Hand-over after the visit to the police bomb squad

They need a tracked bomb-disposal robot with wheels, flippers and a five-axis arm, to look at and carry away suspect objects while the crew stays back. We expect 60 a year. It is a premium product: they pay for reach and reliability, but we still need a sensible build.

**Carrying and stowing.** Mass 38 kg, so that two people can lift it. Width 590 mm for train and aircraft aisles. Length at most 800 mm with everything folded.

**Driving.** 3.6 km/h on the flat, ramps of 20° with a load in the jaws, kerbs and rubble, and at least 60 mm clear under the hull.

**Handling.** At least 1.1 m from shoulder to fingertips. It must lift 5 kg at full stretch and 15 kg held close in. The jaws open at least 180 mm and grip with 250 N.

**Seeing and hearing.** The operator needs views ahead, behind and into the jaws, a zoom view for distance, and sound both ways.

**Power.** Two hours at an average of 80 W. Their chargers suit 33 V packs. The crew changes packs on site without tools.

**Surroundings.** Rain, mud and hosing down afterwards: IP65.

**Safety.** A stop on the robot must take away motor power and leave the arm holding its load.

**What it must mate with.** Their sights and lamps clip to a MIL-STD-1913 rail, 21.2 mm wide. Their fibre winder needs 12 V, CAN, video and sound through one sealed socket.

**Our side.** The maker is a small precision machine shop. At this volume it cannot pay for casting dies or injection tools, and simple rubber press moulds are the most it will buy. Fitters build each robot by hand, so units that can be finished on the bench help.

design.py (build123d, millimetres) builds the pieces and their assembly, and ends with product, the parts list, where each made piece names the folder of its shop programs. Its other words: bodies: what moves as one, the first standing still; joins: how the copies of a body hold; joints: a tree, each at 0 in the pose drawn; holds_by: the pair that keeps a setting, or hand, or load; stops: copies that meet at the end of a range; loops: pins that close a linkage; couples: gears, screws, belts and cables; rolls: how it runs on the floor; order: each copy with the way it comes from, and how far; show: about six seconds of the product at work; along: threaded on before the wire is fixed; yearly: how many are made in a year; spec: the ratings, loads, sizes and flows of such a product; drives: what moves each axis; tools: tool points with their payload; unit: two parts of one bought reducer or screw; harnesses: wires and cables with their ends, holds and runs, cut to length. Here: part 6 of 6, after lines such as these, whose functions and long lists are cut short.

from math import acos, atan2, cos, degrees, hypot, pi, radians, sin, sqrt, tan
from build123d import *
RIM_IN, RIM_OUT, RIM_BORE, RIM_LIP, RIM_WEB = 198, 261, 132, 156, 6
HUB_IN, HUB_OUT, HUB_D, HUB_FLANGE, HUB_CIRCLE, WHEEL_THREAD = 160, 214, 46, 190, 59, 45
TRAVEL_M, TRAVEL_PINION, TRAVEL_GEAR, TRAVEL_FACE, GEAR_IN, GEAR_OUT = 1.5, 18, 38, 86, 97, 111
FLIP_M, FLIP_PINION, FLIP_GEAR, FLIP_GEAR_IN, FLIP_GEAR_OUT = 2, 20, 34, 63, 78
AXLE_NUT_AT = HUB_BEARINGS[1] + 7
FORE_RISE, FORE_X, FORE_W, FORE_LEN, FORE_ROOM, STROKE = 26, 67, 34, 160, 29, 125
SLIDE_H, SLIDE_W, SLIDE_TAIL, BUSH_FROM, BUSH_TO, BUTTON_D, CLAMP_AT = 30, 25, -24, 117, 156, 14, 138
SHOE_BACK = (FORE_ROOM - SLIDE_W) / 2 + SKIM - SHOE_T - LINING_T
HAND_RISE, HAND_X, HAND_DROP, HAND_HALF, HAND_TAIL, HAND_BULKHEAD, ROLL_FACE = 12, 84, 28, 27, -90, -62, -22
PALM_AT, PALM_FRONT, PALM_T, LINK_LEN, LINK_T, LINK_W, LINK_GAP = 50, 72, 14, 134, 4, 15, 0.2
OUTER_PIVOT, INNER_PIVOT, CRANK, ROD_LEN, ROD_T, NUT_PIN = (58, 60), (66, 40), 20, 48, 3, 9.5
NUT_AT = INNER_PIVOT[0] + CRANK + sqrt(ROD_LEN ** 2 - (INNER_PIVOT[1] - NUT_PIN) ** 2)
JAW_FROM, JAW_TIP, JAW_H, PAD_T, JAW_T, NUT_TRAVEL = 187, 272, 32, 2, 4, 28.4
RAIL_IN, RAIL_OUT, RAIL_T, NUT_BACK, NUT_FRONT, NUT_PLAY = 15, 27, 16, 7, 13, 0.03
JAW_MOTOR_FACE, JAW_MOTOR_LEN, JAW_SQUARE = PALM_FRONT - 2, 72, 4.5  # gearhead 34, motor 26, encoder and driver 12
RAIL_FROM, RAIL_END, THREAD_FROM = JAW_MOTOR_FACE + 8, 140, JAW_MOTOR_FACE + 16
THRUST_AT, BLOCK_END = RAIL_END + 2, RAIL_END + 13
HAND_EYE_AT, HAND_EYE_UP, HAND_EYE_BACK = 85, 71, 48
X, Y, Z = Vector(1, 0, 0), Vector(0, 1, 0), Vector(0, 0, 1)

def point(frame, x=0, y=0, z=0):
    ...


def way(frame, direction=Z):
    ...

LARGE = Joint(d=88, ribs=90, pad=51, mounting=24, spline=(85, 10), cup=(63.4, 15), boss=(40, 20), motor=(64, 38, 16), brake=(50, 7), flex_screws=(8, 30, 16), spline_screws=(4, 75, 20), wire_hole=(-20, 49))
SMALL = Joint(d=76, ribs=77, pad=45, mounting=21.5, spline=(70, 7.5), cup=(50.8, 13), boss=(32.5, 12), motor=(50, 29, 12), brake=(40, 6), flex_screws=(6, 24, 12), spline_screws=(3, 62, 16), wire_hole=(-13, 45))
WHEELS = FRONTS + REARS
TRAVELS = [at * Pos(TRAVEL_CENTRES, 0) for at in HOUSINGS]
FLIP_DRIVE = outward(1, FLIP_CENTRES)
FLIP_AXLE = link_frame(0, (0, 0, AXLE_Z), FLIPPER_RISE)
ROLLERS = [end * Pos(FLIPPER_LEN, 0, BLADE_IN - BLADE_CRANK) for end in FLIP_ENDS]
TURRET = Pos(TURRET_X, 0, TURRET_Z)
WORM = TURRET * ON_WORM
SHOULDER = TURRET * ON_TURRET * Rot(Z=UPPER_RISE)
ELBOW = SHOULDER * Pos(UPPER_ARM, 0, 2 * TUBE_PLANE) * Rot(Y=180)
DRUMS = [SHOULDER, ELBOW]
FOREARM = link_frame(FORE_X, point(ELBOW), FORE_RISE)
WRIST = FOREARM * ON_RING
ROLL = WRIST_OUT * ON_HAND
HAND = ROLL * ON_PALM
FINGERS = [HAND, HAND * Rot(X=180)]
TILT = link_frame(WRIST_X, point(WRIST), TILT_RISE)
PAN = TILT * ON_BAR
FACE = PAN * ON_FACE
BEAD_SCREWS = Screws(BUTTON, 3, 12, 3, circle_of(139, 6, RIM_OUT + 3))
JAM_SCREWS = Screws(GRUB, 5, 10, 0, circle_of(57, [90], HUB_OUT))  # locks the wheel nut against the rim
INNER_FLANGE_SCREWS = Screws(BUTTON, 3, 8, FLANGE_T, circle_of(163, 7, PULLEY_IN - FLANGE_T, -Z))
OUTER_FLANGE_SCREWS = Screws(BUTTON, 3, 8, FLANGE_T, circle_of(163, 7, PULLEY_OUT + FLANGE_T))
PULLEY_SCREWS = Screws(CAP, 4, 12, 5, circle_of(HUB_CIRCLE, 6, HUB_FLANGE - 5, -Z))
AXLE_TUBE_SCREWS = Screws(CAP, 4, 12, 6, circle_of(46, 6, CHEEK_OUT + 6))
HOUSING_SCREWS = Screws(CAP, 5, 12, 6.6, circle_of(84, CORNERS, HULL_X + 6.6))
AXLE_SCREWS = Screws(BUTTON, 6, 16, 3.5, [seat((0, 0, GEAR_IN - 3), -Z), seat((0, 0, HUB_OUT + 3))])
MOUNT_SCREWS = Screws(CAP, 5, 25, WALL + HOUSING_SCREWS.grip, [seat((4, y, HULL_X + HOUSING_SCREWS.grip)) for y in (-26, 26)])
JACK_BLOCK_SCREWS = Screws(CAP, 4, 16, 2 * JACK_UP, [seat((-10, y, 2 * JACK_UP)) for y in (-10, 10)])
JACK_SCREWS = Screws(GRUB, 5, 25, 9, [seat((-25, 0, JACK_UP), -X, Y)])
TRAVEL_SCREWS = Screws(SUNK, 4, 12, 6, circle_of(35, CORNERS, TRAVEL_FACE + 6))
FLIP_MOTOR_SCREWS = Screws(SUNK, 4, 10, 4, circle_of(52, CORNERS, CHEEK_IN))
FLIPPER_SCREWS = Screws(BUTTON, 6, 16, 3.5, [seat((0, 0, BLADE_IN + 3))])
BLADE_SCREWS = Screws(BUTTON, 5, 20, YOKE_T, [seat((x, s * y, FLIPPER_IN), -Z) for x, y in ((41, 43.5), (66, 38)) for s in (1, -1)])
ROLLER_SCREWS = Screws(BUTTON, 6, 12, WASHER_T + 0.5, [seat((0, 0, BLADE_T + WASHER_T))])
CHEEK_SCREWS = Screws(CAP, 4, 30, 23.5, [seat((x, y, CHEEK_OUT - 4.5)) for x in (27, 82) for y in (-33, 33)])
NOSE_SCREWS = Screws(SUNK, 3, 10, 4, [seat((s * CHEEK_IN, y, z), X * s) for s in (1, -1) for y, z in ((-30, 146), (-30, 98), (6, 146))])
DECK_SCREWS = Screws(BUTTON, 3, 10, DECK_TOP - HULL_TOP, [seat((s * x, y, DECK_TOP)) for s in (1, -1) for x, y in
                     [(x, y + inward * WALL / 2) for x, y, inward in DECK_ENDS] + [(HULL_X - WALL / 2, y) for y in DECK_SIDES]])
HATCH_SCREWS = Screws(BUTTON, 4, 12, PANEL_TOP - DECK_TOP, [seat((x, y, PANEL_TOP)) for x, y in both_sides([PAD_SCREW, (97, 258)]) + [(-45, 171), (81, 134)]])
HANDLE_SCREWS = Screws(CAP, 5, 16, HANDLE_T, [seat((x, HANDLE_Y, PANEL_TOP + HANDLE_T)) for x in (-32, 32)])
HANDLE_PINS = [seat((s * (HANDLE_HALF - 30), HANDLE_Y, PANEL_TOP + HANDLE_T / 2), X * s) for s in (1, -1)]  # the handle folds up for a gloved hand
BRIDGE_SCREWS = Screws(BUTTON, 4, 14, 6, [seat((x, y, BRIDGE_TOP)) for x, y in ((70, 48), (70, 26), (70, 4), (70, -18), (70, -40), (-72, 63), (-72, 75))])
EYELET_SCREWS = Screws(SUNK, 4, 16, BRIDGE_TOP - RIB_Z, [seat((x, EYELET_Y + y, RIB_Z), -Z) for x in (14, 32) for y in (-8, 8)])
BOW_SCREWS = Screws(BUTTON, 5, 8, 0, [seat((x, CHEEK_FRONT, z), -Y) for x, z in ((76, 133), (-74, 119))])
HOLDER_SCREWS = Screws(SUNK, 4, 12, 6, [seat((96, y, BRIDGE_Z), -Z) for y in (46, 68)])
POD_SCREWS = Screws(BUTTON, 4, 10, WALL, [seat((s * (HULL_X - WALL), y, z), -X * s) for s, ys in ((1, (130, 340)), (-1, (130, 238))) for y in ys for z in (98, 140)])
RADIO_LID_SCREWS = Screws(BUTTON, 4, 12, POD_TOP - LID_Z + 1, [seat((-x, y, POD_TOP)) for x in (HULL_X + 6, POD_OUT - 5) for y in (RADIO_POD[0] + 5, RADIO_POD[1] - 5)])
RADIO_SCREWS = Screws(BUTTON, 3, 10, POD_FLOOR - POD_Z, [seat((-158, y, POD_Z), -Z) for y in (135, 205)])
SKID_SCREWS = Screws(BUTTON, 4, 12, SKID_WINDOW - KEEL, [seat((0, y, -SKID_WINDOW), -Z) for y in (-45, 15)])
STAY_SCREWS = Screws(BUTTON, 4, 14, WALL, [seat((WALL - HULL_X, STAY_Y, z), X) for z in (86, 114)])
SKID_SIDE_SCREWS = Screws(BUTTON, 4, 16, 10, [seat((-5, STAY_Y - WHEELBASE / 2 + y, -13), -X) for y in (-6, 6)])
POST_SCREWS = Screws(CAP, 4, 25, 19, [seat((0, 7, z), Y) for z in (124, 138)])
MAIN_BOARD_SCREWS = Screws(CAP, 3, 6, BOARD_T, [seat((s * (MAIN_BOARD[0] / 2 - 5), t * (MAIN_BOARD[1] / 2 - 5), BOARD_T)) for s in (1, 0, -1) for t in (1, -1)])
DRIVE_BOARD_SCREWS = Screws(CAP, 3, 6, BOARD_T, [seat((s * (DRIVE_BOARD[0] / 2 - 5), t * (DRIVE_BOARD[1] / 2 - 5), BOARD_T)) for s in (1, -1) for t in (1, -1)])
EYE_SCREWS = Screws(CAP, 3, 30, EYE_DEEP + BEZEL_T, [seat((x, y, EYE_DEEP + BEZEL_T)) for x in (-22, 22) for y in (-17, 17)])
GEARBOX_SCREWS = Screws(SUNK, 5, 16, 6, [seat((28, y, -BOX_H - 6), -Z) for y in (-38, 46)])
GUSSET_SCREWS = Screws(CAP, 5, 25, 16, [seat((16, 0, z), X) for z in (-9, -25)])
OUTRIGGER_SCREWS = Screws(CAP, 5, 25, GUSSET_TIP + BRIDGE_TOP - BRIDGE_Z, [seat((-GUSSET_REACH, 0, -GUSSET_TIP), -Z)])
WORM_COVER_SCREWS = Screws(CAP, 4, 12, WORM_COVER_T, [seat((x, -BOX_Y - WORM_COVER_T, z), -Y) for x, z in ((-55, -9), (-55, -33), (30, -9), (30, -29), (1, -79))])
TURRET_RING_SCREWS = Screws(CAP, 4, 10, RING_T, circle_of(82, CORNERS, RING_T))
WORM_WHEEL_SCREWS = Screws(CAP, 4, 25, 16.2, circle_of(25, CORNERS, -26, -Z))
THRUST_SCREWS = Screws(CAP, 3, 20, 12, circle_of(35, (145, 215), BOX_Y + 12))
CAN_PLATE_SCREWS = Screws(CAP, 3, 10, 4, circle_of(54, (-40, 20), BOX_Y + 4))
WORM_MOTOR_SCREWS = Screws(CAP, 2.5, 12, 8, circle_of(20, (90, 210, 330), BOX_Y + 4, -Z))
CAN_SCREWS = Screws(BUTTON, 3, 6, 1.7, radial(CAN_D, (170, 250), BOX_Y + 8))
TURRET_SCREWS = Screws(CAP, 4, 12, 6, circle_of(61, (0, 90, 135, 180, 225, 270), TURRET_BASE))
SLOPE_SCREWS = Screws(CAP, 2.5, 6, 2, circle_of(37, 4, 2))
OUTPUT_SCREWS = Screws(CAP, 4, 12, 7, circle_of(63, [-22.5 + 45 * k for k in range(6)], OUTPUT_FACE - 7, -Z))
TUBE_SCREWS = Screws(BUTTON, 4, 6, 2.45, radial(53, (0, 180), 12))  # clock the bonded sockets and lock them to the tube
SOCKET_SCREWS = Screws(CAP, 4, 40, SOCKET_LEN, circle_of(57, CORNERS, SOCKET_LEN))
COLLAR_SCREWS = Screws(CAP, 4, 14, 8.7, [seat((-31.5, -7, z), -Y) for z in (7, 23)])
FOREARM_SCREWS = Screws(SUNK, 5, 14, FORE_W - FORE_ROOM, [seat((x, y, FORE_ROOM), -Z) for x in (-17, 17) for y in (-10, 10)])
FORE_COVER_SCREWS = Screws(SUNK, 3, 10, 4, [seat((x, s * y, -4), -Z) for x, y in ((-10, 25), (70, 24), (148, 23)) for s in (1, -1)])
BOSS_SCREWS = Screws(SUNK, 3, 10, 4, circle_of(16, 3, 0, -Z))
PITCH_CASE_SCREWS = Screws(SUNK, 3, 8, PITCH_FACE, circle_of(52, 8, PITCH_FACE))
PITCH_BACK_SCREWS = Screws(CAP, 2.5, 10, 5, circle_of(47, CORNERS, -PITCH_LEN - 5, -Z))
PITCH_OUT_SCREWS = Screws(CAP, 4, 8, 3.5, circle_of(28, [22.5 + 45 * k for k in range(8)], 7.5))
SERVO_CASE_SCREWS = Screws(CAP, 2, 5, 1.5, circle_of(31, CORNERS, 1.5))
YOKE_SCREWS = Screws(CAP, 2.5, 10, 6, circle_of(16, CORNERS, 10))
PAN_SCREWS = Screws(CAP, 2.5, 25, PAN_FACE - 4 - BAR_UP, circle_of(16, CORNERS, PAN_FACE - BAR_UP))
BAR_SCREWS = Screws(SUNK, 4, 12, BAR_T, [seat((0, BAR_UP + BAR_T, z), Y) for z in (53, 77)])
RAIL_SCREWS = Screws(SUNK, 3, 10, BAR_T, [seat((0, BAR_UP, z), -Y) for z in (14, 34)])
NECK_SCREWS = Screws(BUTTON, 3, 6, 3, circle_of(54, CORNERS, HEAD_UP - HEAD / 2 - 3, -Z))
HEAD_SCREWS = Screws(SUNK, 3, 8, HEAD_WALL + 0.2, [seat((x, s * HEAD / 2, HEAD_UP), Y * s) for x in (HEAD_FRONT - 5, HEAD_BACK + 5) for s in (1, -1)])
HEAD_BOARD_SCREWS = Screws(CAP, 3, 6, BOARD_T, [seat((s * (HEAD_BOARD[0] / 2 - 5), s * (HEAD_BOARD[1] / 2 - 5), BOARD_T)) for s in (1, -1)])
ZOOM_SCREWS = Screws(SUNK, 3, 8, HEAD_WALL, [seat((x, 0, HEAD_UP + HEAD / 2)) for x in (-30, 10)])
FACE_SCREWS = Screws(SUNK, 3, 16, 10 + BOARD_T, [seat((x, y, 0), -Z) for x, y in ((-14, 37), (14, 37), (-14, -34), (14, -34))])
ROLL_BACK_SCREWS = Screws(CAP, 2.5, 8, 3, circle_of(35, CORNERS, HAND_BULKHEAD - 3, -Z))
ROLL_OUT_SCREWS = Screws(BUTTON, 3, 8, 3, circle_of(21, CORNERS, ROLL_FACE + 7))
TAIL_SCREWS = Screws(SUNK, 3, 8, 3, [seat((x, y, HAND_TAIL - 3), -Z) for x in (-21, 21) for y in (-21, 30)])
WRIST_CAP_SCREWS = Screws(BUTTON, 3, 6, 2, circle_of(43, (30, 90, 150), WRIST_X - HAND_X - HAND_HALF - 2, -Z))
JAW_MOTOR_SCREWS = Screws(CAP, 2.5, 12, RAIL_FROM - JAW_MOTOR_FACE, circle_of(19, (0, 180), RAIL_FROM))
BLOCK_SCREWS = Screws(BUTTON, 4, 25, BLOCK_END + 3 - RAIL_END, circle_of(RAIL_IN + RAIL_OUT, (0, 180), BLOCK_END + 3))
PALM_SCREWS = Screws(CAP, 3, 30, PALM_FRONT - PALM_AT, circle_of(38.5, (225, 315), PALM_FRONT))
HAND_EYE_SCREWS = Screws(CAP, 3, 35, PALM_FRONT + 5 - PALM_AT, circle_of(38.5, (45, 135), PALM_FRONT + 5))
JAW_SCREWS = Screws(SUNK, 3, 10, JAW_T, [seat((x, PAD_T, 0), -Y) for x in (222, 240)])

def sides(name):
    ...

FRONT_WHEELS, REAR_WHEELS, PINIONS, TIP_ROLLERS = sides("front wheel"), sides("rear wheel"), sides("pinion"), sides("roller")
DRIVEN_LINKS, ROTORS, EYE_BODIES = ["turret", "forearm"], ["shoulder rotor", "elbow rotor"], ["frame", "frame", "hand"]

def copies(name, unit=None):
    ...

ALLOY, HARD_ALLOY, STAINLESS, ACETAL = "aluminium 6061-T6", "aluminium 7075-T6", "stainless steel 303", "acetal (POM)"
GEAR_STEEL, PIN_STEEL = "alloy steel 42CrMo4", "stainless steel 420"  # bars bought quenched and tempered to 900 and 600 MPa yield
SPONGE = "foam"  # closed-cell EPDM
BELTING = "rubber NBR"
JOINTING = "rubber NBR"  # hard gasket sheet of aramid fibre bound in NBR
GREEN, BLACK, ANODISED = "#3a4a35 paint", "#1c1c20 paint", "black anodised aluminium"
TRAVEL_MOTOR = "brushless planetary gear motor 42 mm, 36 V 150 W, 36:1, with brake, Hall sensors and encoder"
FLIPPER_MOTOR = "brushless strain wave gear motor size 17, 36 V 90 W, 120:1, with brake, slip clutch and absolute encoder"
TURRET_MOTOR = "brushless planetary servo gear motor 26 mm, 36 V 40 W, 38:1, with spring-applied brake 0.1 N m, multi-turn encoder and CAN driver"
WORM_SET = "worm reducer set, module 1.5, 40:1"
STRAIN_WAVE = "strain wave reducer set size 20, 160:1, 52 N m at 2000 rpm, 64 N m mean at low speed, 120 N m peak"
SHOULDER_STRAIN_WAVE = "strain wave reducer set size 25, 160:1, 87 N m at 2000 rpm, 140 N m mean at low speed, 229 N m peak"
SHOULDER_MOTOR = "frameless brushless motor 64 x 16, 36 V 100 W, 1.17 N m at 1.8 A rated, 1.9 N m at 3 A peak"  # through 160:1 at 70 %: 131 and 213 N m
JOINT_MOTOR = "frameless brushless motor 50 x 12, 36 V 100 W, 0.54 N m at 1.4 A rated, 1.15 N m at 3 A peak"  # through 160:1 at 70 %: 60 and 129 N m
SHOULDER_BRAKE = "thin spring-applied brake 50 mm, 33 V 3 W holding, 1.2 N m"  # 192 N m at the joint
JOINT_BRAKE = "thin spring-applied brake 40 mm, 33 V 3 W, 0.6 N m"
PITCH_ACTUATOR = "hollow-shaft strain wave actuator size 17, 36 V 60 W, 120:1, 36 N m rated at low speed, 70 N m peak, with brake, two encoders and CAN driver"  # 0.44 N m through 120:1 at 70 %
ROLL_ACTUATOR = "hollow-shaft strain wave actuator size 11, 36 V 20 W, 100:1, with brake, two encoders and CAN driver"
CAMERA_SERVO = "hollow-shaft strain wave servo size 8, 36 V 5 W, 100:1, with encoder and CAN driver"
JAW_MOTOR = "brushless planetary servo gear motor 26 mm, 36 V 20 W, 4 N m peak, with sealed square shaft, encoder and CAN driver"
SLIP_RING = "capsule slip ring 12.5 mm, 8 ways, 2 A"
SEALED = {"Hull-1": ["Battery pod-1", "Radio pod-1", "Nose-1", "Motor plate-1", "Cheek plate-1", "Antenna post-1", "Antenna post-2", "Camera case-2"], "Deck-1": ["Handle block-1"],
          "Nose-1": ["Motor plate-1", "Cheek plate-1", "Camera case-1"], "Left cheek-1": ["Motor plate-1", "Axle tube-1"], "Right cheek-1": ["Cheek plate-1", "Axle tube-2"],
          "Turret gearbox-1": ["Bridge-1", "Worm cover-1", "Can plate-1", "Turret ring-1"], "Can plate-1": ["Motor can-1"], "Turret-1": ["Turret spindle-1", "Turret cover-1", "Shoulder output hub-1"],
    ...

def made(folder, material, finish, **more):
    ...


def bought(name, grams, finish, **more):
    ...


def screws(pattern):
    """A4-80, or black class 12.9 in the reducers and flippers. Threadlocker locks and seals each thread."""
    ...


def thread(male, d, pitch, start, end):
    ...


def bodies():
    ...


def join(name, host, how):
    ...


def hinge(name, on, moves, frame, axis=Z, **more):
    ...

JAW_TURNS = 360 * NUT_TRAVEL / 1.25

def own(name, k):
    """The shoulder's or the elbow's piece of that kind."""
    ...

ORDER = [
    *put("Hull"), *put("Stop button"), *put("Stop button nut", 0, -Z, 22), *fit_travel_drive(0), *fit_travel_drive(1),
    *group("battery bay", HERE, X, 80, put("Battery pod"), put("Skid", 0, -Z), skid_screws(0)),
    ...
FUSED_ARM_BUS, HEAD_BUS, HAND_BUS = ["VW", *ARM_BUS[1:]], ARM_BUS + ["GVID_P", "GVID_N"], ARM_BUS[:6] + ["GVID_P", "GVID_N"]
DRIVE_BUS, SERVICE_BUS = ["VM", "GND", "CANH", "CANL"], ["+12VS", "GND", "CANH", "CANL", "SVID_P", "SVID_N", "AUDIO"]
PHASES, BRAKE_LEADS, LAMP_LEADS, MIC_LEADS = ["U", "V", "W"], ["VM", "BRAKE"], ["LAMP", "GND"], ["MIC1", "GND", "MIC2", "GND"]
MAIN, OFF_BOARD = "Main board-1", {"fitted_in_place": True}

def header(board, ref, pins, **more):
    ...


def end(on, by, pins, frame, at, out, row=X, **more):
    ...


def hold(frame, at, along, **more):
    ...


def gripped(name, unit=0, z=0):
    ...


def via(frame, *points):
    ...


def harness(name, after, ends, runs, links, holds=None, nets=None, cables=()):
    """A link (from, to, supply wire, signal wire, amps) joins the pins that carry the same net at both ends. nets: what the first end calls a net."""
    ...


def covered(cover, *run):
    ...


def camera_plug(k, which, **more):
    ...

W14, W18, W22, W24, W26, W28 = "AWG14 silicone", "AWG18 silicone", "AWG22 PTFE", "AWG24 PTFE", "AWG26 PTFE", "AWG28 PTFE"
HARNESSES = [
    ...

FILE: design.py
    harness("Gripper", "Roll out screw-4", {"ring": end("Slip ring rotor-1", "lead", HAND_BUS, ROLL, (0, 0, HAND_BULKHEAD + 3.7), Z, pitch=0.9), "motor": end("Jaw motor-1", "JST PH 4", DRIVE_BUS, ROLL, (-4, -7, JAW_MOTOR_FACE - JAW_MOTOR_LEN - 2.5), X, Y, **OFF_BOARD),
                                            "eye": camera_plug(2, "G", **OFF_BOARD)},
            [["ring", 40, "fork"], ["fork", 80, *via(ROLL, (0, -2, -14), (-9, -4, -12.5), (-9, 8, -13), (2, 13, -13), (12, 4, -11), (11, -5, -6)), "motor"], ["fork", 70, *via(ROLL, (0, 9, -9), (0, 14.8, 2), (0, 14.8, 27)), "exit"],
             covered("sleeve", "exit", 50, *via(ROLL, (0, 52, 35)), "back"), ["back", 88, *via(ROLL, (22, HAND_EYE_UP - 6, 62), (26, HAND_EYE_UP + 8, 66)), "eye"]], [("ring", "motor", W26, W28, 0.4), ("ring", "eye", W26, W28, 0.2)],
            {"fork": hold(ROLL, (0, 0, -20), Z), "exit": gripped("Hand grommet", 0), "back": gripped("Hand grommet", 1)}),
    harness("Lamps", "Zoom screw-2", {"zoom": end("Zoom camera-1", "JST GH 2", LAMP_LEADS, PAN, (-10, 12, 99), -Z), "board": header("Lamp board-1", "J1", LAMP_LEADS, out=way(FACE, -Z))},
            [["zoom", 90, *via(PAN, (6, 26, 82)), "board"]], [("zoom", "board", W26, W26, 0.25)]),
]


product = {
    "name": "Tracked EOD robot with arm",
    "yearly": 60,
    "pieces": {
        # Hull
        "Hull": made("hull", ALLOY, GREEN),
        "Deck gasket": made("deck_gasket", SPONGE, "black rubber"),
        "Deck": made("deck", ALLOY, GREEN),
        "Deck screw": screws(DECK_SCREWS),
        "Clinch nut": bought("blind self-clinching nut M4", 1.2, "stainless steel", threads=[thread(False, 4, 0.7, 1.4, -7)]),
        "Hatch gasket": made("hatch_gasket", SPONGE, "black rubber"),
        "Hatch": made("hatch", ALLOY, GREEN),
        "Hatch screw": screws(HATCH_SCREWS),
        "Handle": made("handle", ALLOY, BLACK),
        "Handle block": made("handle_block", ALLOY, BLACK),
        "Handle pin": bought("ISO2338 5x30", 4.6, "stainless steel"),
        "Handle screw": screws(HANDLE_SCREWS),
        "Motor plate": made("motor_plate", ALLOY, GREEN),
        "Cheek plate": made("cheek_plate", ALLOY, GREEN),
        "Nose": made("nose", ALLOY, GREEN),
        "Nose screw": screws(NOSE_SCREWS),
        "Left cheek": made("left_cheek", ALLOY, BLACK),
        "Right cheek": made("right_cheek", ALLOY, BLACK),
        "Cheek screw": screws(CHEEK_SCREWS),
        "Bow screw": screws(BOW_SCREWS),
        "Gusset": made("gusset", HARD_ALLOY, BLACK),
        "Gusset screw": screws(GUSSET_SCREWS),
        "Outrigger screw": screws(OUTRIGGER_SCREWS),
        "Battery pod": made("battery_pod", ALLOY, GREEN),
        "Radio pod": made("radio_pod", ALLOY, GREEN),
        "Pod screw": screws(POD_SCREWS),
        "Battery gasket": made("battery_gasket", SPONGE, "black rubber"),
        "Radio gasket": made("radio_gasket", SPONGE, "black rubber"),
        "Battery door": made("battery_door", ALLOY, GREEN),
        "Radio lid": made("radio_lid", ALLOY, GREEN),
        "Door screw": bought("knurled thumb screw DIN 653 M4x10", 6, "stainless steel", threads=[thread(True, 4, 0.7, 0, -10)]),
        "Radio lid screw": screws(RADIO_LID_SCREWS),
        "Skid": made("skid", ACETAL, "black plastic"),
        "Skid screw": screws(SKID_SCREWS),
        "Skid stay": made("skid_stay", ALLOY, BLACK),
        "Stay screw": screws(STAY_SCREWS),
        "Skid side screw": screws(SKID_SIDE_SCREWS),
        "Bridge": made("bridge", HARD_ALLOY, GREEN),
        "Bridge screw": screws(BRIDGE_SCREWS),
        "Lifting eye": made("lifting_eye", HARD_ALLOY, GREEN),
        "Eyelet screw": screws(EYELET_SCREWS),
        "Tool holder": made("tool_holder", ALLOY, GREEN),
        "Holder screw": screws(HOLDER_SCREWS),
        # Electrics in the hull
        "Battery": bought("LiFePO4 battery pack 33 V 6 Ah, ten 32650 cells, with protection board, fuse, thermistor and pull strap", 1800, "blue plastic"),
        "Radio": bought("data and video radio module 12 V 8 W", 220, "aluminium", threads=RADIO_SCREWS.threads()),
        "Radio screw": screws(RADIO_SCREWS),
        "Speaker": bought("waterproof speaker 8 ohm 1 W", 12, "black plastic"),
        "Microphone": bought("waterproof electret microphone", 2, "black plastic"),
        "Stop button": bought("emergency stop button 22 mm, mushroom 40 mm, stroke 4 mm, 1 NC, 24 V 3 A, IP65", 35, "red plastic", threads=[thread(True, 22, 1, 0, -13)]),
        "Stop button nut": bought("panel nut M22 x 1", 4, "steel", threads=[thread(False, 22, 1, 0, 3)]),
        "Power switch": bought("latching power switch 16 mm, 48 V 3 A, IP67", 15, "stainless steel", threads=[thread(True, 16, 1, 0, -13)]),
        "Service socket": bought("sealed panel socket, 7 pins, for fibre winder and diagnostics: 12 V, CAN, video and sound", 22, BLACK, threads=[thread(True, 16, 1, 0, -13)]),
        "Arm socket": bought("sealed panel socket, 9 pins, 60 V 5 A", 22, BLACK, threads=[thread(True, 16, 1, 0, -13)]),
        "Mast": bought("whip antenna with spring foot and SMA socket, 50 ohm", 110, "black plastic", threads=[thread(True, 16, 1, 0, -10)]),
        "Panel nut": bought("panel nut M16x1", 3, "steel", threads=[thread(False, 16, 1, 0, 3)]),
        "Arm plug": bought("sealed push-pull plug, 9 pins, with angled boot", 45, "black rubber", material="rubber NBR"),
        "Antenna post": made("antenna_post", ALLOY, BLACK),
        "Post screw": screws(POST_SCREWS),
        "Antenna socket": bought("TNC bulkhead socket with lead, 50 ohm", 14, "steel", threads=[thread(True, 10, 1.5, 0, -10), thread(True, 11.1, 0.907, 3, 11)]),
        "Antenna": bought("whip antenna with TNC plug, 50 ohm", 60, "black plastic", threads=[thread(False, 11.1, 0.907, 3, 12)]),
        "Main board": made("main_board", "FR4", "green plastic"),
        "Main board screw": screws(MAIN_BOARD_SCREWS),
        "Drive board": made("drive_board", "FR4", "green plastic"),
        "Drive board screw": screws(DRIVE_BOARD_SCREWS),
        "Tie mount": bought("adhesive cable tie mount 12 x 12", 0.3, "white plastic"),
        "Port liner": bought("cable sleeve 11 x 9 x 12", 0.5, "black rubber", material="rubber NBR"),
        "Can liner": bought("cable sleeve 7 x 5 x 12", 0.3, "black rubber", material="rubber NBR"),
        "Post liner": bought("cable sleeve 7 x 5 x 8", 0.2, "black rubber", material="rubber NBR"),
        "Column bush": bought("slit cable bush 24 x 3.5", 4, "black rubber", material="rubber NBR"),
        "Drum bush": bought("slit cable bush 11 x 3.5", 1, "black rubber", material="rubber NBR"),
        "Bow bush": bought("slit cable bush 10 x 3", 0.5, "black rubber", material="rubber NBR"),
        "Duct bush": bought("slit cable bush 9 x 4", 0.3, "black rubber", material="rubber NBR"),
        "Port grommet": bought("cable grommet 6.4 x 4", 0.2, "black rubber", material="rubber NBR"),
        "Hand grommet": bought("cable grommet 5.5 x 3", 0.2, "black rubber", material="rubber NBR"),
        "Cable clip": bought("adhesive cable clip 3 mm", 0.2, "white plastic"),
        # Travel drives
        "Motor mount": made("motor_mount", ALLOY, "aluminium"),
        "Mount screw": screws(MOUNT_SCREWS),
        "Travel motor": bought(TRAVEL_MOTOR, 950, "dark grey paint", threads=TRAVEL_SCREWS.threads()),
        "Travel motor shaft": bought(TRAVEL_MOTOR, 33, "steel"),
        "Travel screw": screws(TRAVEL_SCREWS),
        "Travel pinion": made("travel_pinion", GEAR_STEEL, "blackened steel"),
        "Travel gear": made("travel_gear", GEAR_STEEL, "blackened steel"),
        "Axle housing": made("axle_housing", ALLOY, BLACK),
        "Housing gasket": made("housing_gasket", JOINTING, "black rubber"),
        "Housing screw": screws(HOUSING_SCREWS),
        "Jack block": made("jack_block", HARD_ALLOY, BLACK),
        "Jack block screw": screws(JACK_BLOCK_SCREWS),
        "Jack screw": screws(JACK_SCREWS),
        "Jack nut": bought("ISO4032 M5", 1, "stainless steel"),
        "Rear axle": made("rear_axle", GEAR_STEEL, "blackened steel"),
        "Axle bearing inner": bought("BEARING 6804", 7, "steel"),
        "Axle bearing outer": bought("BEARING 6804", 11, "steel"),
        "Wheel bearing inner": bought("BEARING 6004", 27, "steel"),
        "Wheel bearing outer": bought("BEARING 6004", 42, "steel"),
        "Seal collar": made("seal_collar", STAINLESS, "stainless steel"),
        "Axle seal": bought("lip seal 25 x 42 x 4", 6, "black rubber", material="rubber NBR"),
        "Axle key": bought("parallel key DIN 6885 A 6x6x16", 4, "steel"),
        "Rear hub": made("rear_hub", HARD_ALLOY, BLACK, threads=[thread(True, WHEEL_THREAD, 1.5, RIM_IN + RIM_WEB + 2.2, HUB_OUT)]),
        "Front hub": made("front_hub", HARD_ALLOY, BLACK, threads=[thread(True, WHEEL_THREAD, 1.5, RIM_IN + RIM_WEB + 2.2, HUB_OUT)]),
        "End washer": made("end_washer", HARD_ALLOY, BLACK),
        "Axle screw": screws(AXLE_SCREWS),
        "Axle tube": made("axle_tube", HARD_ALLOY, BLACK, threads=[thread(True, 24, 1, AXLE_NUT_AT + 1.7, HUB_OUT + 7)]),
        "Axle tube screw": screws(AXLE_TUBE_SCREWS),
        "Hub bearing inner": bought("sealed ball bearing 6805-2RS, 25 x 37 x 7", 9, "steel"),
        "Hub bearing outer": bought("sealed ball bearing 6805-2RS, 25 x 37 x 7", 13, "steel"),
        "Hub spacer": made("hub_spacer", ALLOY, "aluminium"),
        "Hub seal": bought("lip seal 30 x 37 x 4", 3, "black rubber", material="rubber NBR"),
        "Seal sleeve": made("seal_sleeve", STAINLESS, "stainless steel"),
        "Axle nut": made("axle_nut", STAINLESS, "stainless steel", threads=[thread(False, 24, 1, AXLE_NUT_AT, HUB_OUT + 6)]),
        # Tracks and wheels
        "Pulley": made("pulley", ALLOY, BLACK),
        "Pulley screw": screws(PULLEY_SCREWS),
        "Pulley flange": made("pulley_flange", ALLOY, BLACK),
        "Inner flange screw": screws(INNER_FLANGE_SCREWS),
        "Outer flange screw": screws(OUTER_FLANGE_SCREWS),
        "Track": made("track", BELTING, "#a59e8e rubber"),
        "Track cord": bought("endless aramid cord band 1500 x 36.5 x 0.8", 44, "yellow fabric", material="fabric"),
        "Drive pin": bought("ISO2338 6x12", 2.6, "steel"),
        "Rim": made("rim", ACETAL, "black plastic"),
        "Tyre": made("tyre", "rubber NR", "#4c4c50 rubber"),
        "Bead ring": made("bead_ring", ALLOY, BLACK),
        "Bead screw": screws(BEAD_SCREWS),
        "Wheel nut": made("wheel_nut", ALLOY, BLACK, threads=[thread(False, WHEEL_THREAD, 1.5, RIM_IN + RIM_WEB, HUB_OUT)]),
        "Jam screw": screws(JAM_SCREWS),
        # Flippers
        "Flipper motor": bought(FLIPPER_MOTOR, 1150, "dark grey paint", threads=FLIP_MOTOR_SCREWS.threads()),
        "Flipper motor shaft": bought(FLIPPER_MOTOR, 51, "steel"),
        "Flip motor screw": screws(FLIP_MOTOR_SCREWS),
        "Flipper pinion": made("flipper_pinion", GEAR_STEEL, "blackened steel"),
        "Flipper gear": made("flipper_gear", GEAR_STEEL, "blackened steel"),
        "Flipper shaft": made("flipper_shaft", GEAR_STEEL, "nickel"),
        "Flipper key": bought("parallel key DIN 6885 A 5x5x45, 42CrMo4", 9, "steel"),
        "Shaft bush": bought("PTFE-lined plain bush 16 x 18 x 15", 6, "bronze", material="phosphor bronze"),
        "Shaft O-ring": bought("ORING 16x1.2", 0.1, "black rubber", material="rubber NBR"),
        "Flipper sleeve": made("flipper_sleeve", ACETAL, "black plastic"),
        "Flipper yoke": made("flipper_yoke", HARD_ALLOY, BLACK),
        "Flipper": made("flipper", ALLOY, GREEN),
        "Blade screw": screws(BLADE_SCREWS),
        "Flipper screw": screws(FLIPPER_SCREWS),
        "Roller": made("roller", "TPU", "#24252b plastic"),
        "Roller bush": bought("PTFE-lined plain bush 12 x 14 x 30", 9, "bronze", material="phosphor bronze"),
        "Roller axle": made("roller_axle", STAINLESS, "stainless steel"),
        "Roller spacer": made("roller_spacer", HARD_ALLOY, BLACK),
        "Roller washer": bought("large washer ISO 7093 6.4 x 18 x 1.6", 3, "stainless steel"),
        "Roller screw": screws(ROLLER_SCREWS),
        # Turret
        "Turret gearbox": made("turret_gearbox", HARD_ALLOY, GREEN),
        "Gearbox screw": screws(GEARBOX_SCREWS),
        "Worm cover": made("worm_cover", HARD_ALLOY, GREEN),
        "Worm cover screw": screws(WORM_COVER_SCREWS),
        "Grease plug": bought("sealing plug 12 mm", 1, "black rubber", material="rubber NBR"),
        "Turret bearing inner": bought("crossed roller bearing 35 x 60 x 10", 52, "steel"),
        "Turret bearing outer": bought("crossed roller bearing 35 x 60 x 10", 78, "steel"),
        "Turret ring": made("turret_ring", HARD_ALLOY, GREEN),
        "Turret ring screw": screws(TURRET_RING_SCREWS),
        "Turret seal": bought("lip seal 42 x 50 x 2.5", 3, "black rubber", material="rubber NBR"),
        "Turret spindle": made("turret_spindle", HARD_ALLOY, GREEN),
        "Worm wheel": bought(WORM_SET, 290, "bronze", material="phosphor bronze"),
        "Worm wheel screw": screws(WORM_WHEEL_SCREWS),
        "Wheel dowel": bought("ISO2338 5x16", 2.5, "steel"),
        "Worm": bought(WORM_SET, 140, "steel"),
        "Worm bearing inner": bought("angular contact bearing 7901, 12 x 24 x 6", 4, "steel"),
        "Worm bearing outer": bought("angular contact bearing 7901, 12 x 24 x 6", 7, "steel"),
        "Worm shim": bought("shim ring 20.5 x 24 x 0.5, picked to take up the end play", 0.5, "steel"),
        "Can plate": made("can_plate", ALLOY, GREEN),
        "Can plate screw": screws(CAN_PLATE_SCREWS),
        "Thrust screw": screws(THRUST_SCREWS),
        "Turret motor": bought(TURRET_MOTOR, 270, "dark grey paint", threads=WORM_MOTOR_SCREWS.threads()),
        "Turret motor shaft": bought(TURRET_MOTOR, 5, "steel"),
        "Worm motor screw": screws(WORM_MOTOR_SCREWS),
        "Motor can": made("motor_can", ALLOY, GREEN),
        "Can screw": screws(CAN_SCREWS),
        "Can grommet": bought("cable grommet 10 x 6", 1, "black rubber", material="rubber NBR"),
        "Turret": made("turret", HARD_ALLOY, GREEN),
        "Turret screw": screws(TURRET_SCREWS),
        "Turret cover": made("turret_cover", ALLOY, GREEN),
        "Slope screw": screws(SLOPE_SCREWS),
        # Shoulder and elbow
        "Drum": made("drum", HARD_ALLOY, GREEN),
        "Shoulder drum": made("shoulder_drum", HARD_ALLOY, GREEN),
        "Joint bearing inner": bought("crossed roller bearing 50 x 66 x 8", 32, "steel"),
        "Joint bearing outer": bought("crossed roller bearing 50 x 66 x 8", 48, "steel"),
        "Bearing retainer": made("bearing_retainer", HARD_ALLOY, GREEN),
        "Shoulder bearing retainer": made("shoulder_bearing_retainer", HARD_ALLOY, GREEN),
        "Retainer screw": screws(SMALL.retainer_screws),
        "Shoulder retainer screw": screws(LARGE.retainer_screws),
        "Joint seal": bought("lip seal 54 x 60 x 2", 2, "black rubber", material="rubber NBR"),
        "Bearing shim": bought("shim ring 50 x 54 x 0.15 to 0.3, picked to nip the inner ring by 0.03", 0.4, "steel"),
        "Output hub": made("output_hub", HARD_ALLOY, GREEN),
        "Shoulder output hub": made("shoulder_output_hub", HARD_ALLOY, GREEN),
        "Output dowel": bought("ISO2338 5x10", 1.5, "steel"),
        "Flex dowel": bought("ISO2338 4x12", 1.2, "steel"),
        "Clamp disc": made("clamp_disc", GEAR_STEEL, "blackened steel"),
        "Shoulder clamp disc": made("shoulder_clamp_disc", GEAR_STEEL, "blackened steel"),
        "Cable tube": made("cable_tube", "stainless steel 304", "stainless steel"),
        "Shoulder cable tube": made("shoulder_cable_tube", "stainless steel 304", "stainless steel"),
        "Flexspline": bought(STRAIN_WAVE, 38, "steel"),
        "Shoulder flexspline": bought(SHOULDER_STRAIN_WAVE, 62, "steel"),
        "Flex screw": screws(SMALL.flex_screws),
        "Shoulder flex screw": screws(LARGE.flex_screws),
        "Circular spline": bought(STRAIN_WAVE, 105, "steel"),
        "Shoulder circular spline": bought(SHOULDER_STRAIN_WAVE, 190, "steel"),
        "Wave generator": bought(STRAIN_WAVE, 100, "steel"),
        "Shoulder wave generator": bought(SHOULDER_STRAIN_WAVE, 145, "steel"),
        "Rotor shaft": made("rotor_shaft", STAINLESS, "stainless steel"),
        "Shoulder rotor shaft": made("shoulder_rotor_shaft", STAINLESS, "stainless steel"),
        "Rotor bearing inner": bought("BEARING 6802", 3, "steel"),
        "Rotor bearing outer": bought("BEARING 6802", 4, "steel"),
        "Motor carrier": made("motor_carrier", HARD_ALLOY, "aluminium"),
        "Shoulder motor carrier": made("shoulder_motor_carrier", HARD_ALLOY, "aluminium"),
        "Spline screw": screws(SMALL.spline_screws),
        "Shoulder spline screw": screws(LARGE.spline_screws),
        "Stator": bought(JOINT_MOTOR, 102, "copper"),
        "Shoulder stator": bought(SHOULDER_MOTOR, 212, "copper"),
        "Rotor": bought(JOINT_MOTOR, 32, "steel"),
        "Shoulder rotor": bought(SHOULDER_MOTOR, 85, "steel"),
        "Brake plate": made("brake_plate", HARD_ALLOY, "aluminium"),
        "Shoulder brake plate": made("shoulder_brake_plate", HARD_ALLOY, "aluminium"),
        "Brake plate screw": screws(LARGE.plate_screws),
        "Brake": bought(JOINT_BRAKE, 48, "blackened steel"),
        "Shoulder brake": bought(SHOULDER_BRAKE, 80, "blackened steel"),
        "Brake disc": bought(JOINT_BRAKE, 8, "steel"),
        "Shoulder brake disc": bought(SHOULDER_BRAKE, 14, "steel"),
        "Brake screw": screws(SMALL.brake_screws),
        "Shoulder brake screw": screws(LARGE.brake_screws),
        "Motor encoder ring": bought("encoder disc 14 x 44 x 1.2, aluminium with a 14-pole magnet rim 36 x 44", 8, "steel"),
        "Joint encoder ring": bought("two-pole encoder ring magnet 10 x 16 x 4", 4, "steel"),
        "Board spacer": bought("spacer 2.7 x 5 x 9.7", 1, "brass"),
        "Shoulder board spacer": bought("spacer 2.7 x 5 x 11.7", 1.3, "brass"),
        "Joint board": made("joint_board", "FR4", "green plastic"),
        "Joint board screw": screws(SMALL.board_screws),
        "Shoulder joint board screw": screws(LARGE.board_screws),
        "Drum cap": made("drum_cap", ALLOY, GREEN),
        "Shoulder drum cap": made("shoulder_drum_cap", ALLOY, GREEN),
        "Cap screw": screws(SMALL.cap_screws),
        "Shoulder cap screw": screws(LARGE.cap_screws),
        "Tube socket": made("tube_socket", HARD_ALLOY, GREEN),
        "Socket screw": screws(SOCKET_SCREWS),
        "Arm tube": made("arm_tube", ALLOY, GREEN),
        "Tube screw": screws(TUBE_SCREWS),
        "Tool collar": made("tool_collar", ALLOY, GREEN),
        "Collar screw": screws(COLLAR_SCREWS),
        # Forearm
        "Elbow flange": made("elbow_flange", HARD_ALLOY, BLACK),
        "Output screw": screws(OUTPUT_SCREWS),
        "Forearm": made("forearm", HARD_ALLOY, GREEN),
        "Forearm screw": screws(FOREARM_SCREWS),
        "Forearm cover": made("forearm_cover", HARD_ALLOY, GREEN),
        "Fore cover screw": screws(FORE_COVER_SCREWS),
        "Guide bush": made("guide_bush", ACETAL, "black plastic"),
        "Wiper": made("wiper", "rubber NBR", "black rubber"),
        "Telescope tube": made("telescope_tube", ALLOY, ANODISED),
        "Guide button": made("guide_button", ACETAL, "black plastic"),
        "Clamp shoe": made("clamp_shoe", "spring steel", "blackened steel"),
        "Shoe lining": made("shoe_lining", "rubber NBR", "black rubber"),
        "Clamp boss": made("clamp_boss", STAINLESS, "stainless steel"),
        "Boss screw": screws(BOSS_SCREWS),
        "Clamp knob": bought("clamp screw M8 with fluted knob and locking patch", 28, "black plastic", threads=[thread(True, 8, 1.25, -SHOE_BACK, 43)]),
        "Wrist bracket": made("wrist_bracket", HARD_ALLOY, GREEN),
        "Spigot pin": bought("ISO2338 4x24", 2.4, "stainless steel"),
        # Wrist
        "Pitch actuator": bought(PITCH_ACTUATOR, 540, "dark grey paint", threads=PITCH_CASE_SCREWS.threads() + PITCH_BACK_SCREWS.threads()),
        "Pitch O-ring": bought("ORING 38x1", 0.1, "black rubber", material="rubber NBR"),
        "Pitch case screw": screws(PITCH_CASE_SCREWS),
        "Pitch back screw": screws(PITCH_BACK_SCREWS),
        "Pitch output": bought(PITCH_ACTUATOR, 90, "steel", threads=PITCH_OUT_SCREWS.threads()),
        "Pitch out screw": screws(PITCH_OUT_SCREWS),
        "Wrist sleeve": made("wrist_sleeve", ALLOY, BLACK),
        "Tilt housing": made("tilt_housing", ALLOY, BLACK),
        "Sleeve grommet": bought("cable grommet 10 x 6", 1, "black rubber", material="rubber NBR"),
        "Wrist housing": made("wrist_housing", ALLOY, BLACK),
        "Roll seal": bought("lip seal 44 x 49 x 3", 2, "black rubber", material="rubber NBR"),
        "Wrist cap": made("wrist_cap", ALLOY, BLACK),
        "Wrist cap screw": screws(WRIST_CAP_SCREWS),
        "Tail cover": made("tail_cover", ALLOY, BLACK),
        "Tail screw": screws(TAIL_SCREWS),
        "Roll actuator": bought(ROLL_ACTUATOR, 210, "dark grey paint", threads=ROLL_BACK_SCREWS.threads(Pos(0, 0, -ROLL_FACE))),
        "Roll back screw": screws(ROLL_BACK_SCREWS),
        "Roll output": bought(ROLL_ACTUATOR, 45, "steel", threads=ROLL_OUT_SCREWS.threads(Pos(0, 0, -ROLL_FACE))),
        "Roll out screw": screws(ROLL_OUT_SCREWS),
        "Slip ring": bought(SLIP_RING, 6, "black plastic"),
        "Slip ring rotor": bought(SLIP_RING, 2, "brass"),
        # Gripper
        "Jaw housing": made("jaw_housing", HARD_ALLOY, BLACK),
        "Jaw motor": bought(JAW_MOTOR, 195, "dark grey paint", threads=JAW_MOTOR_SCREWS.threads()),
        "Jaw motor shaft": bought(JAW_MOTOR, 3, "steel"),
        "Jaw motor screw": screws(JAW_MOTOR_SCREWS),
        "Jaw coupling": made("jaw_coupling", PIN_STEEL, "stainless steel"),
        "Lead screw": made("lead_screw", PIN_STEEL, "stainless steel", threads=[thread(True, 8, 1.25, THREAD_FROM, THRUST_AT + 1)]),
        "Thrust bearing inner": bought("double-row angular contact bearing 30/8, 8 x 22 x 11", 8, "steel"),
        "Thrust bearing outer": bought("double-row angular contact bearing 30/8, 8 x 22 x 11", 12, "steel"),
        "Screw lock nut": bought("ISO4035 M8", 3, "steel"),
        "Bearing block": made("bearing_block", HARD_ALLOY, ANODISED),
        "Bearing cover": made("bearing_cover", HARD_ALLOY, BLACK),
        "Block screw": screws(BLOCK_SCREWS),
        "Palm": made("palm", HARD_ALLOY, ANODISED),
        "Palm screw": screws(PALM_SCREWS),
        "Jaw nut": made("jaw_nut", "phosphor bronze", BLACK, threads=[{**thread(False, 8, 1.25, 0, 0), "from": [-NUT_BACK, 0, 0], "to": [NUT_FRONT, 0, 0]}]),
        "Outer link": made("outer_link", HARD_ALLOY, BLACK),
        "Inner link": made("inner_link", HARD_ALLOY, BLACK),
        "Push rod": made("push_rod", HARD_ALLOY, BLACK),
        "Finger": made("finger", HARD_ALLOY, BLACK),
        "Jaw plate": made("jaw_plate", HARD_ALLOY, BLACK),
        "Jaw screw": screws(JAW_SCREWS),
        "Jaw pad": made("jaw_pad", "rubber NBR", "black rubber"),
        "Link pin": made("link_pin", PIN_STEEL, "stainless steel"),
        "Rod pin": made("rod_pin", PIN_STEEL, "stainless steel"),
        "Link clip": bought("DIN6799 4", 0.2, "steel"),
        "Rod clip": bought("DIN6799 4", 0.2, "steel"),
        # Front, rear and gripper cameras
        "Gripper camera body": made("gripper_camera_body", ALLOY, BLACK),
        "Hand eye screw": screws(HAND_EYE_SCREWS),
        "Camera case": made("camera_case", ALLOY, BLACK),
        "Camera module": bought("heated colour camera module with two LED lamps and CAN control, 12 V 2 W", 35, "dark grey plastic"),
        "Camera bezel": made("camera_bezel", ALLOY, BLACK),
        "Eye screw": screws(EYE_SCREWS),
        "Lens window": bought("glass window 36 x 3", 8, "clear", material="glass"),
        "Lamp window": bought("glass window 27 x 3", 4, "clear", material="glass"),
        # Main camera
        "Camera servo": bought(CAMERA_SERVO, 85, "dark grey paint", threads=SERVO_CASE_SCREWS.threads()),
        "Servo O-ring": bought("ORING 22x1", 0.1, "black rubber", material="rubber NBR"),
        "Servo case screw": screws(SERVO_CASE_SCREWS),

        "Camera servo output": bought(CAMERA_SERVO, 20, "steel", threads=PAN_SCREWS.threads()),
        "Tilt yoke": made("tilt_yoke", HARD_ALLOY, BLACK),
        "Yoke screw": screws(YOKE_SCREWS),
        "Camera bar": made("camera_bar", HARD_ALLOY, BLACK),
        "Bar screw": screws(BAR_SCREWS),
        "Accessory rail": made("accessory_rail", HARD_ALLOY, BLACK),
        "Rail screw": screws(RAIL_SCREWS),
        "Pan post": made("pan_post", ALLOY, BLACK),
        "Pan screw": screws(PAN_SCREWS),
        "Camera neck": made("camera_neck", ALLOY, BLACK),
        "Neck screw": screws(NECK_SCREWS),
        "Head case": made("head_case", ALLOY, BLACK),
        "Head back": made("head_back", ALLOY, BLACK),
        "Head board": made("head_board", "FR4", "green plastic"),
        "Head board screw": screws(HEAD_BOARD_SCREWS),
        "Head screw": screws(HEAD_SCREWS),
        "Zoom camera": bought("colour block camera, 22x zoom, with CAN control and two switched outputs, 12 V 4 W", 210, "dark grey paint", threads=ZOOM_SCREWS.threads()),
        "Zoom screw": screws(ZOOM_SCREWS),
        "Head frame": made("head_frame", ALLOY, BLACK),
        "Head bezel": made("head_bezel", ALLOY, BLACK),
        "Lamp board": made("lamp_board", "FR4", "white plastic"),
        "Face screw": screws(FACE_SCREWS),
        "Lamp board spacer": bought("spacer 3.2 x 6 x 6", 1, "brass"),
        "Face plate": made("face_plate", ALLOY, "aluminium"),
        "Zoom window": bought("glass window 57 x 2", 13, "clear", material="glass"),
        "Lamp lens": bought("glass lamp lens 16 x 3", 2, "clear", material="glass"),
    },
    "bodies": bodies(),
    "joins": [
        *[pair for name, host in (
            ("Axle bearing inner", "Rear axle"), ("Axle bearing outer", "Axle housing"), ("Axle seal", "Axle housing"), ("Hub bearing outer", "Front hub"), ("Hub seal", "Front hub"), ("Shaft bush", "Axle tube"),
            ("Roller bush", "Roller"), ("Grease plug", "Turret gearbox"), ("Turret seal", "Turret ring"), ("Worm bearing inner", "Worm"), ("Worm bearing outer", "Turret gearbox"), ("Wheel dowel", "Turret spindle"),
            ("Guide button", "Telescope tube"), ("Spigot pin", "Wrist bracket"), ("Roll seal", "Wrist housing"), ("Handle pin", "Handle block"), ("Wheel bearing inner", "Rear axle"), ("Wheel bearing outer", "Axle housing"),
            ("Can grommet", "Motor can"), ("Sleeve grommet", "Tilt housing"), ("Column bush", "Turret"), ("Duct bush", "Wrist housing"),
            ("Port liner", "Hull"), ("Post liner", "Hull"), ("Bow bush", "Hull"), ("Can liner", "Can plate")) for pair in join(name, host, "press")],
        ["Arm plug-1", "Arm socket-1", "press"],  # the boot grips, and a push-pull latch holds
        *[[grommet, f"{host}-1", "press"] for grommet, host in zip(copies("Port grommet") + copies("Hand grommet"), ("Wrist bracket", "Pan post", "Jaw housing", "Gripper camera body"))],
        *[[pin, link, "press"] for k in (0, 1) for pin in (f"Link pin-{2 * k + 6}", f"Rod pin-{k + 3}") for link in copies("Inner link", k)],
        *[[pin, hub, "press"] for k, hub in enumerate(copies("Front hub") + copies("Rear hub")) for pin in copies("Drive pin", k)],
        *[[mount, host, "glue"] for mount, host in zip(copies("Tie mount"), ["Hull-1"] * 8 + ["Bridge-1", "Forearm-1"])],
        *[pair for name, host in (
            ("Speaker", "Radio pod"), ("Microphone", "Hull"), ("Travel pinion", "Travel motor shaft"), ("Seal collar", "Rear axle"), ("Seal sleeve", "Axle tube"), ("Flipper pinion", "Flipper motor shaft"),
            ("Flipper gear", "Flipper shaft"), ("Wiper", "Forearm"), ("Tube socket", "Arm tube"), ("Wrist bracket", "Telescope tube"),
            ("Cable clip", "Telescope tube"), ("Slip ring", "Wrist housing"), ("Slip ring rotor", "Roll output"), ("Jaw pad", "Jaw plate"), ("Shoe lining", "Clamp shoe"), ("Battery gasket", "Battery pod"), ("Hatch gasket", "Hatch"), ("Lens window", "Camera bezel"),
            ("Lamp window", "Camera bezel"), ("Zoom window", "Head bezel"), ("Lamp lens", "Head bezel"), ("Face plate", "Head bezel")) for pair in join(name, host, "glue")],
        *[[copy, own(host, k) + "-1", "press"] for k in (0, 1) for name, units, host in (
            ("Output dowel", [k], "Output hub"), ("Flex dowel", [2 * k, 2 * k + 1], "Output hub"), ("Joint seal", [k], "Bearing retainer"), ("Rotor bearing inner", [2 * k, 2 * k + 1], "Rotor shaft"), ("Drum bush", [k], "Drum"))
          for unit in units for copy in copies(name, unit)],
        *[[own(name, k) + "-1", own(host, k) + "-1", "glue"] for k in (0, 1) for name, host in (
            ("Cable tube", "Output hub"), ("Stator", "Motor carrier"), ("Rotor", "Rotor shaft"), ("Wave generator", "Rotor shaft"), ("Brake disc", "Rotor shaft"))],
        *[[f"{name}-{k + 1}", own(host, k) + "-1", "glue"] for k in (0, 1) for name, host in (("Motor encoder ring", "Rotor shaft"), ("Joint encoder ring", "Cable tube"))],
        *join("Track", "Track cord", "overmould"),
        *join("Mount screw", "Axle housing", "glue"), *join("Radio screw", "Radio pod", "glue"),  # heads bedded in sealant
        *[[a, b, "glue"] for a, others in SEALED.items() for b in others],  # flange sealant in screwed joints, which part again for service
    ],
    "joints": [
        *[hinge(name, "frame", wheel, at, Z * s) for name, wheel, at, s in zip(FRONT_WHEELS + sides("drive"), FRONT_WHEELS + REAR_WHEELS, WHEELS, (1, -1, 1, -1))],
        *[hinge(name, "frame", name, at, Z * s) for name, at, s in zip(PINIONS, TRAVELS, (1, -1))],
        hinge("flippers", "frame", "flippers", FLIP_AXLE),
        hinge("flipper pinion", "frame", "flipper pinion", FLIP_DRIVE, -Z),
        *[hinge(name, "flippers", name, at) for name, at in zip(TIP_ROLLERS, ROLLERS)],
        hinge("handle", "frame", "handle", HANDLE_PINS[0], range=[0, 180], holds_by="hand"),
        hinge("turret", "frame", "turret", TURRET, range=[-175, 175]),
        hinge("worm", "frame", "worm", WORM),
        hinge("shoulder", "turret", "upper arm", SHOULDER, range=[-20, 190]),
        hinge("elbow", "upper arm", "forearm", ELBOW, range=[-25, 275]),
        *[hinge(name, "upper arm", name, at) for name, at in zip(ROTORS, DRUMS)],
        {"name": "telescope", "type": "slide", "on": "forearm", "moves": "slide", "at": point(FOREARM, BUSH_FROM, 0, FORE_ROOM / 2), "axis": way(FOREARM, X), "range": [0, STROKE],
         "holds_by": ["Shoe lining-1", "Telescope tube-1"]},
        hinge("wrist pitch", "slide", "wrist", WRIST, range=[-55, 125]),
        hinge("wrist roll", "wrist", "hand", ROLL),
        hinge("lead screw", "hand", "lead screw", ROLL, range=[0, JAW_TURNS]),
        {"name": "jaws", "type": "slide", "on": "hand", "moves": "jaw nut", "at": point(HAND, NUT_AT), "axis": way(HAND, -X), "range": [0, NUT_TRAVEL]},
        *[joint for k, at in enumerate(FINGERS) for joint in (
            hinge(sides("push rod")[k], "jaw nut", sides("push rod")[k], at * Pos(NUT_AT, NUT_PIN)),
            hinge(sides("inner link")[k], "hand", sides("inner link")[k], at * Pos(*INNER_PIVOT)),
            hinge(sides("outer link")[k], "hand", sides("outer link")[k], at * Pos(*OUTER_PIVOT)),
            hinge(sides("finger")[k], sides("inner link")[k], sides("finger")[k], at * Pos(*INNER_PIVOT) * Pos(LINK_LEN, 0)))],
        hinge("camera tilt", "slide", "camera bar", TILT, range=[-100, 50]),
        hinge("camera pan", "camera bar", "camera head", PAN, range=[-175, 175]),
    ],
    "stops": [{"joint": "telescope", "at": 0, "between": ["Wrist bracket-1", "Forearm-1"]}, {"joint": "telescope", "at": STROKE, "between": ["Guide button-2", "Guide bush-1"]},
              *[{"joint": "handle", "at": at, "between": ["Handle-1", under]} for at, under in ((0, "Deck-1"), (180, "Hatch-1"))]],
    "loops": [{"between": [sides(a)[k], sides(b)[k]], "at": point(at, x, y), "axis": way(at)} for k, at in enumerate(FINGERS)
              for a, b, x, y in (("push rod", "inner link", INNER_PIVOT[0] + CRANK, INNER_PIVOT[1]), ("finger", "outer link", OUTER_PIVOT[0] + LINK_LEN, OUTER_PIVOT[1]))],
    "couples": [
        *[{"follows": PINIONS[k], "drive": sides("drive")[k], "ratio": -TRAVEL_GEAR / TRAVEL_PINION, "between": [f"Travel pinion-{k + 1}", f"Travel gear-{k + 1}"]} for k in (0, 1)],
        *[{"follows": FRONT_WHEELS[k], "drive": sides("drive")[k], "between": [f"Pulley-{k + 1}", f"Pulley-{k + 3}"], "belt": f"Track-{k + 1}"} for k in (0, 1)],
        {"follows": "flipper pinion", "drive": "flippers", "ratio": -FLIP_GEAR / FLIP_PINION, "between": ["Flipper pinion-1", "Flipper gear-1"]},
        {"follows": "worm", "drive": "turret", "ratio": 40, "between": ["Worm-1", "Worm wheel-1"], "unit": True},
        {"follows": "shoulder rotor", "drive": "shoulder", "ratio": 160, "between": ["Shoulder wave generator-1", "Shoulder flexspline-1"], "unit": True},
        {"follows": "elbow rotor", "drive": "elbow", "ratio": -160, "between": ["Wave generator-1", "Flexspline-1"], "unit": True},
        {"follows": "jaws", "drive": "lead screw", "ratio": 1.25 / 360, "between": ["Jaw nut-1", "Lead screw-1"]},
    ],
    "drives": [
        *[{"joint": sides("drive")[k], "by": [f"Travel motor-{k + 1}", f"Travel motor shaft-{k + 1}"], "rated": 11, "peak": 25, "speed": 522, "brake": True} for k in (0, 1)],
        {"joint": "flippers", "by": ["Flipper motor-1", "Flipper motor shaft-1"], "rated": 52, "peak": 115, "speed": 20, "brake": True},
        {"joint": "turret", "by": ["Turret motor-1", "Turret motor shaft-1"], "rated": 25, "peak": 50, "speed": 20, "brake": True},
        {"joint": "shoulder", "by": ["Shoulder stator-1", "Shoulder rotor-1"], "rated": 130, "peak": 210, "speed": 10, "brake": True},
        {"joint": "elbow", "by": ["Stator-1", "Rotor-1"], "rated": 60, "peak": 120, "speed": 15, "brake": True},
        {"joint": "wrist pitch", "by": ["Pitch actuator-1", "Pitch output-1"], "rated": 36, "peak": 70, "speed": 20, "brake": True},
        {"joint": "wrist roll", "by": ["Roll actuator-1", "Roll output-1"], "rated": 5, "peak": 11, "speed": 45, "brake": True},
        {"joint": "lead screw", "by": ["Jaw motor-1", "Jaw motor shaft-1"], "rated": 1, "peak": 4, "speed": 1000},
        {"joint": "camera tilt", "by": ["Camera servo-1", "Camera servo output-1"], "rated": 2.4, "peak": 4.8, "speed": 60},
        {"joint": "camera pan", "by": ["Camera servo-2", "Camera servo output-2"], "rated": 2.4, "peak": 4.8, "speed": 60},
    ],
    "tools": [{"on": "Palm-1", "at": point(HAND, (JAW_FROM + JAW_TIP) / 2), "payload_kg": 5}],
    "rolls": {"along": [0, -1, 0], "wheels": [[name, f"Tyre-{k + 1}"] for k, name in enumerate(FRONT_WHEELS + sides("drive"))]},
    "order": ORDER,
    "harnesses": HARNESSES,
    "show": [
        {"move": {"roll": 250, "flippers": 50, "camera pan": 50, "camera tilt": -25}, "seconds": 1.1},
        {"move": {"shoulder": 135, "elbow": 70, "telescope": STROKE, "wrist pitch": 15, "lead screw": JAW_TURNS, "camera pan": 0}, "seconds": 1.6},
        {"move": {"lead screw": JAW_TURNS / 5}, "seconds": 0.7},
        {"move": {"shoulder": 70, "elbow": 50, "turret": 60, "wrist roll": 90, "flippers": 0}, "seconds": 1.1},
        {"move": {"turret": 0, "wrist roll": 0, "telescope": 0}, "seconds": 0.7},
        {"move": {"shoulder": 0, "elbow": 0, "wrist pitch": 0, "lead screw": 0, "camera tilt": 0, "roll": 0}, "seconds": 1.1},
    ],
    "spec": {"grams": 38000, "size": [590, None, None], "volts": 33, "watts": 80, "ip": 65, "run_hours": 2,
             "work": [{"drive": "lead screw", "by": "motor", "out": "jaws", "travel": NUT_TRAVEL, "newtons": 4070, "rated": 4000}],  # 250 N between the jaws, at the motor's peak
             "loads": [{"on": finger, "newtons": 74, "way": [0, 0, -1], "at": point(HAND, (JAW_FROM + JAW_TIP) / 2)} for finger in copies("Finger")]},  # 15 kg held close in
}
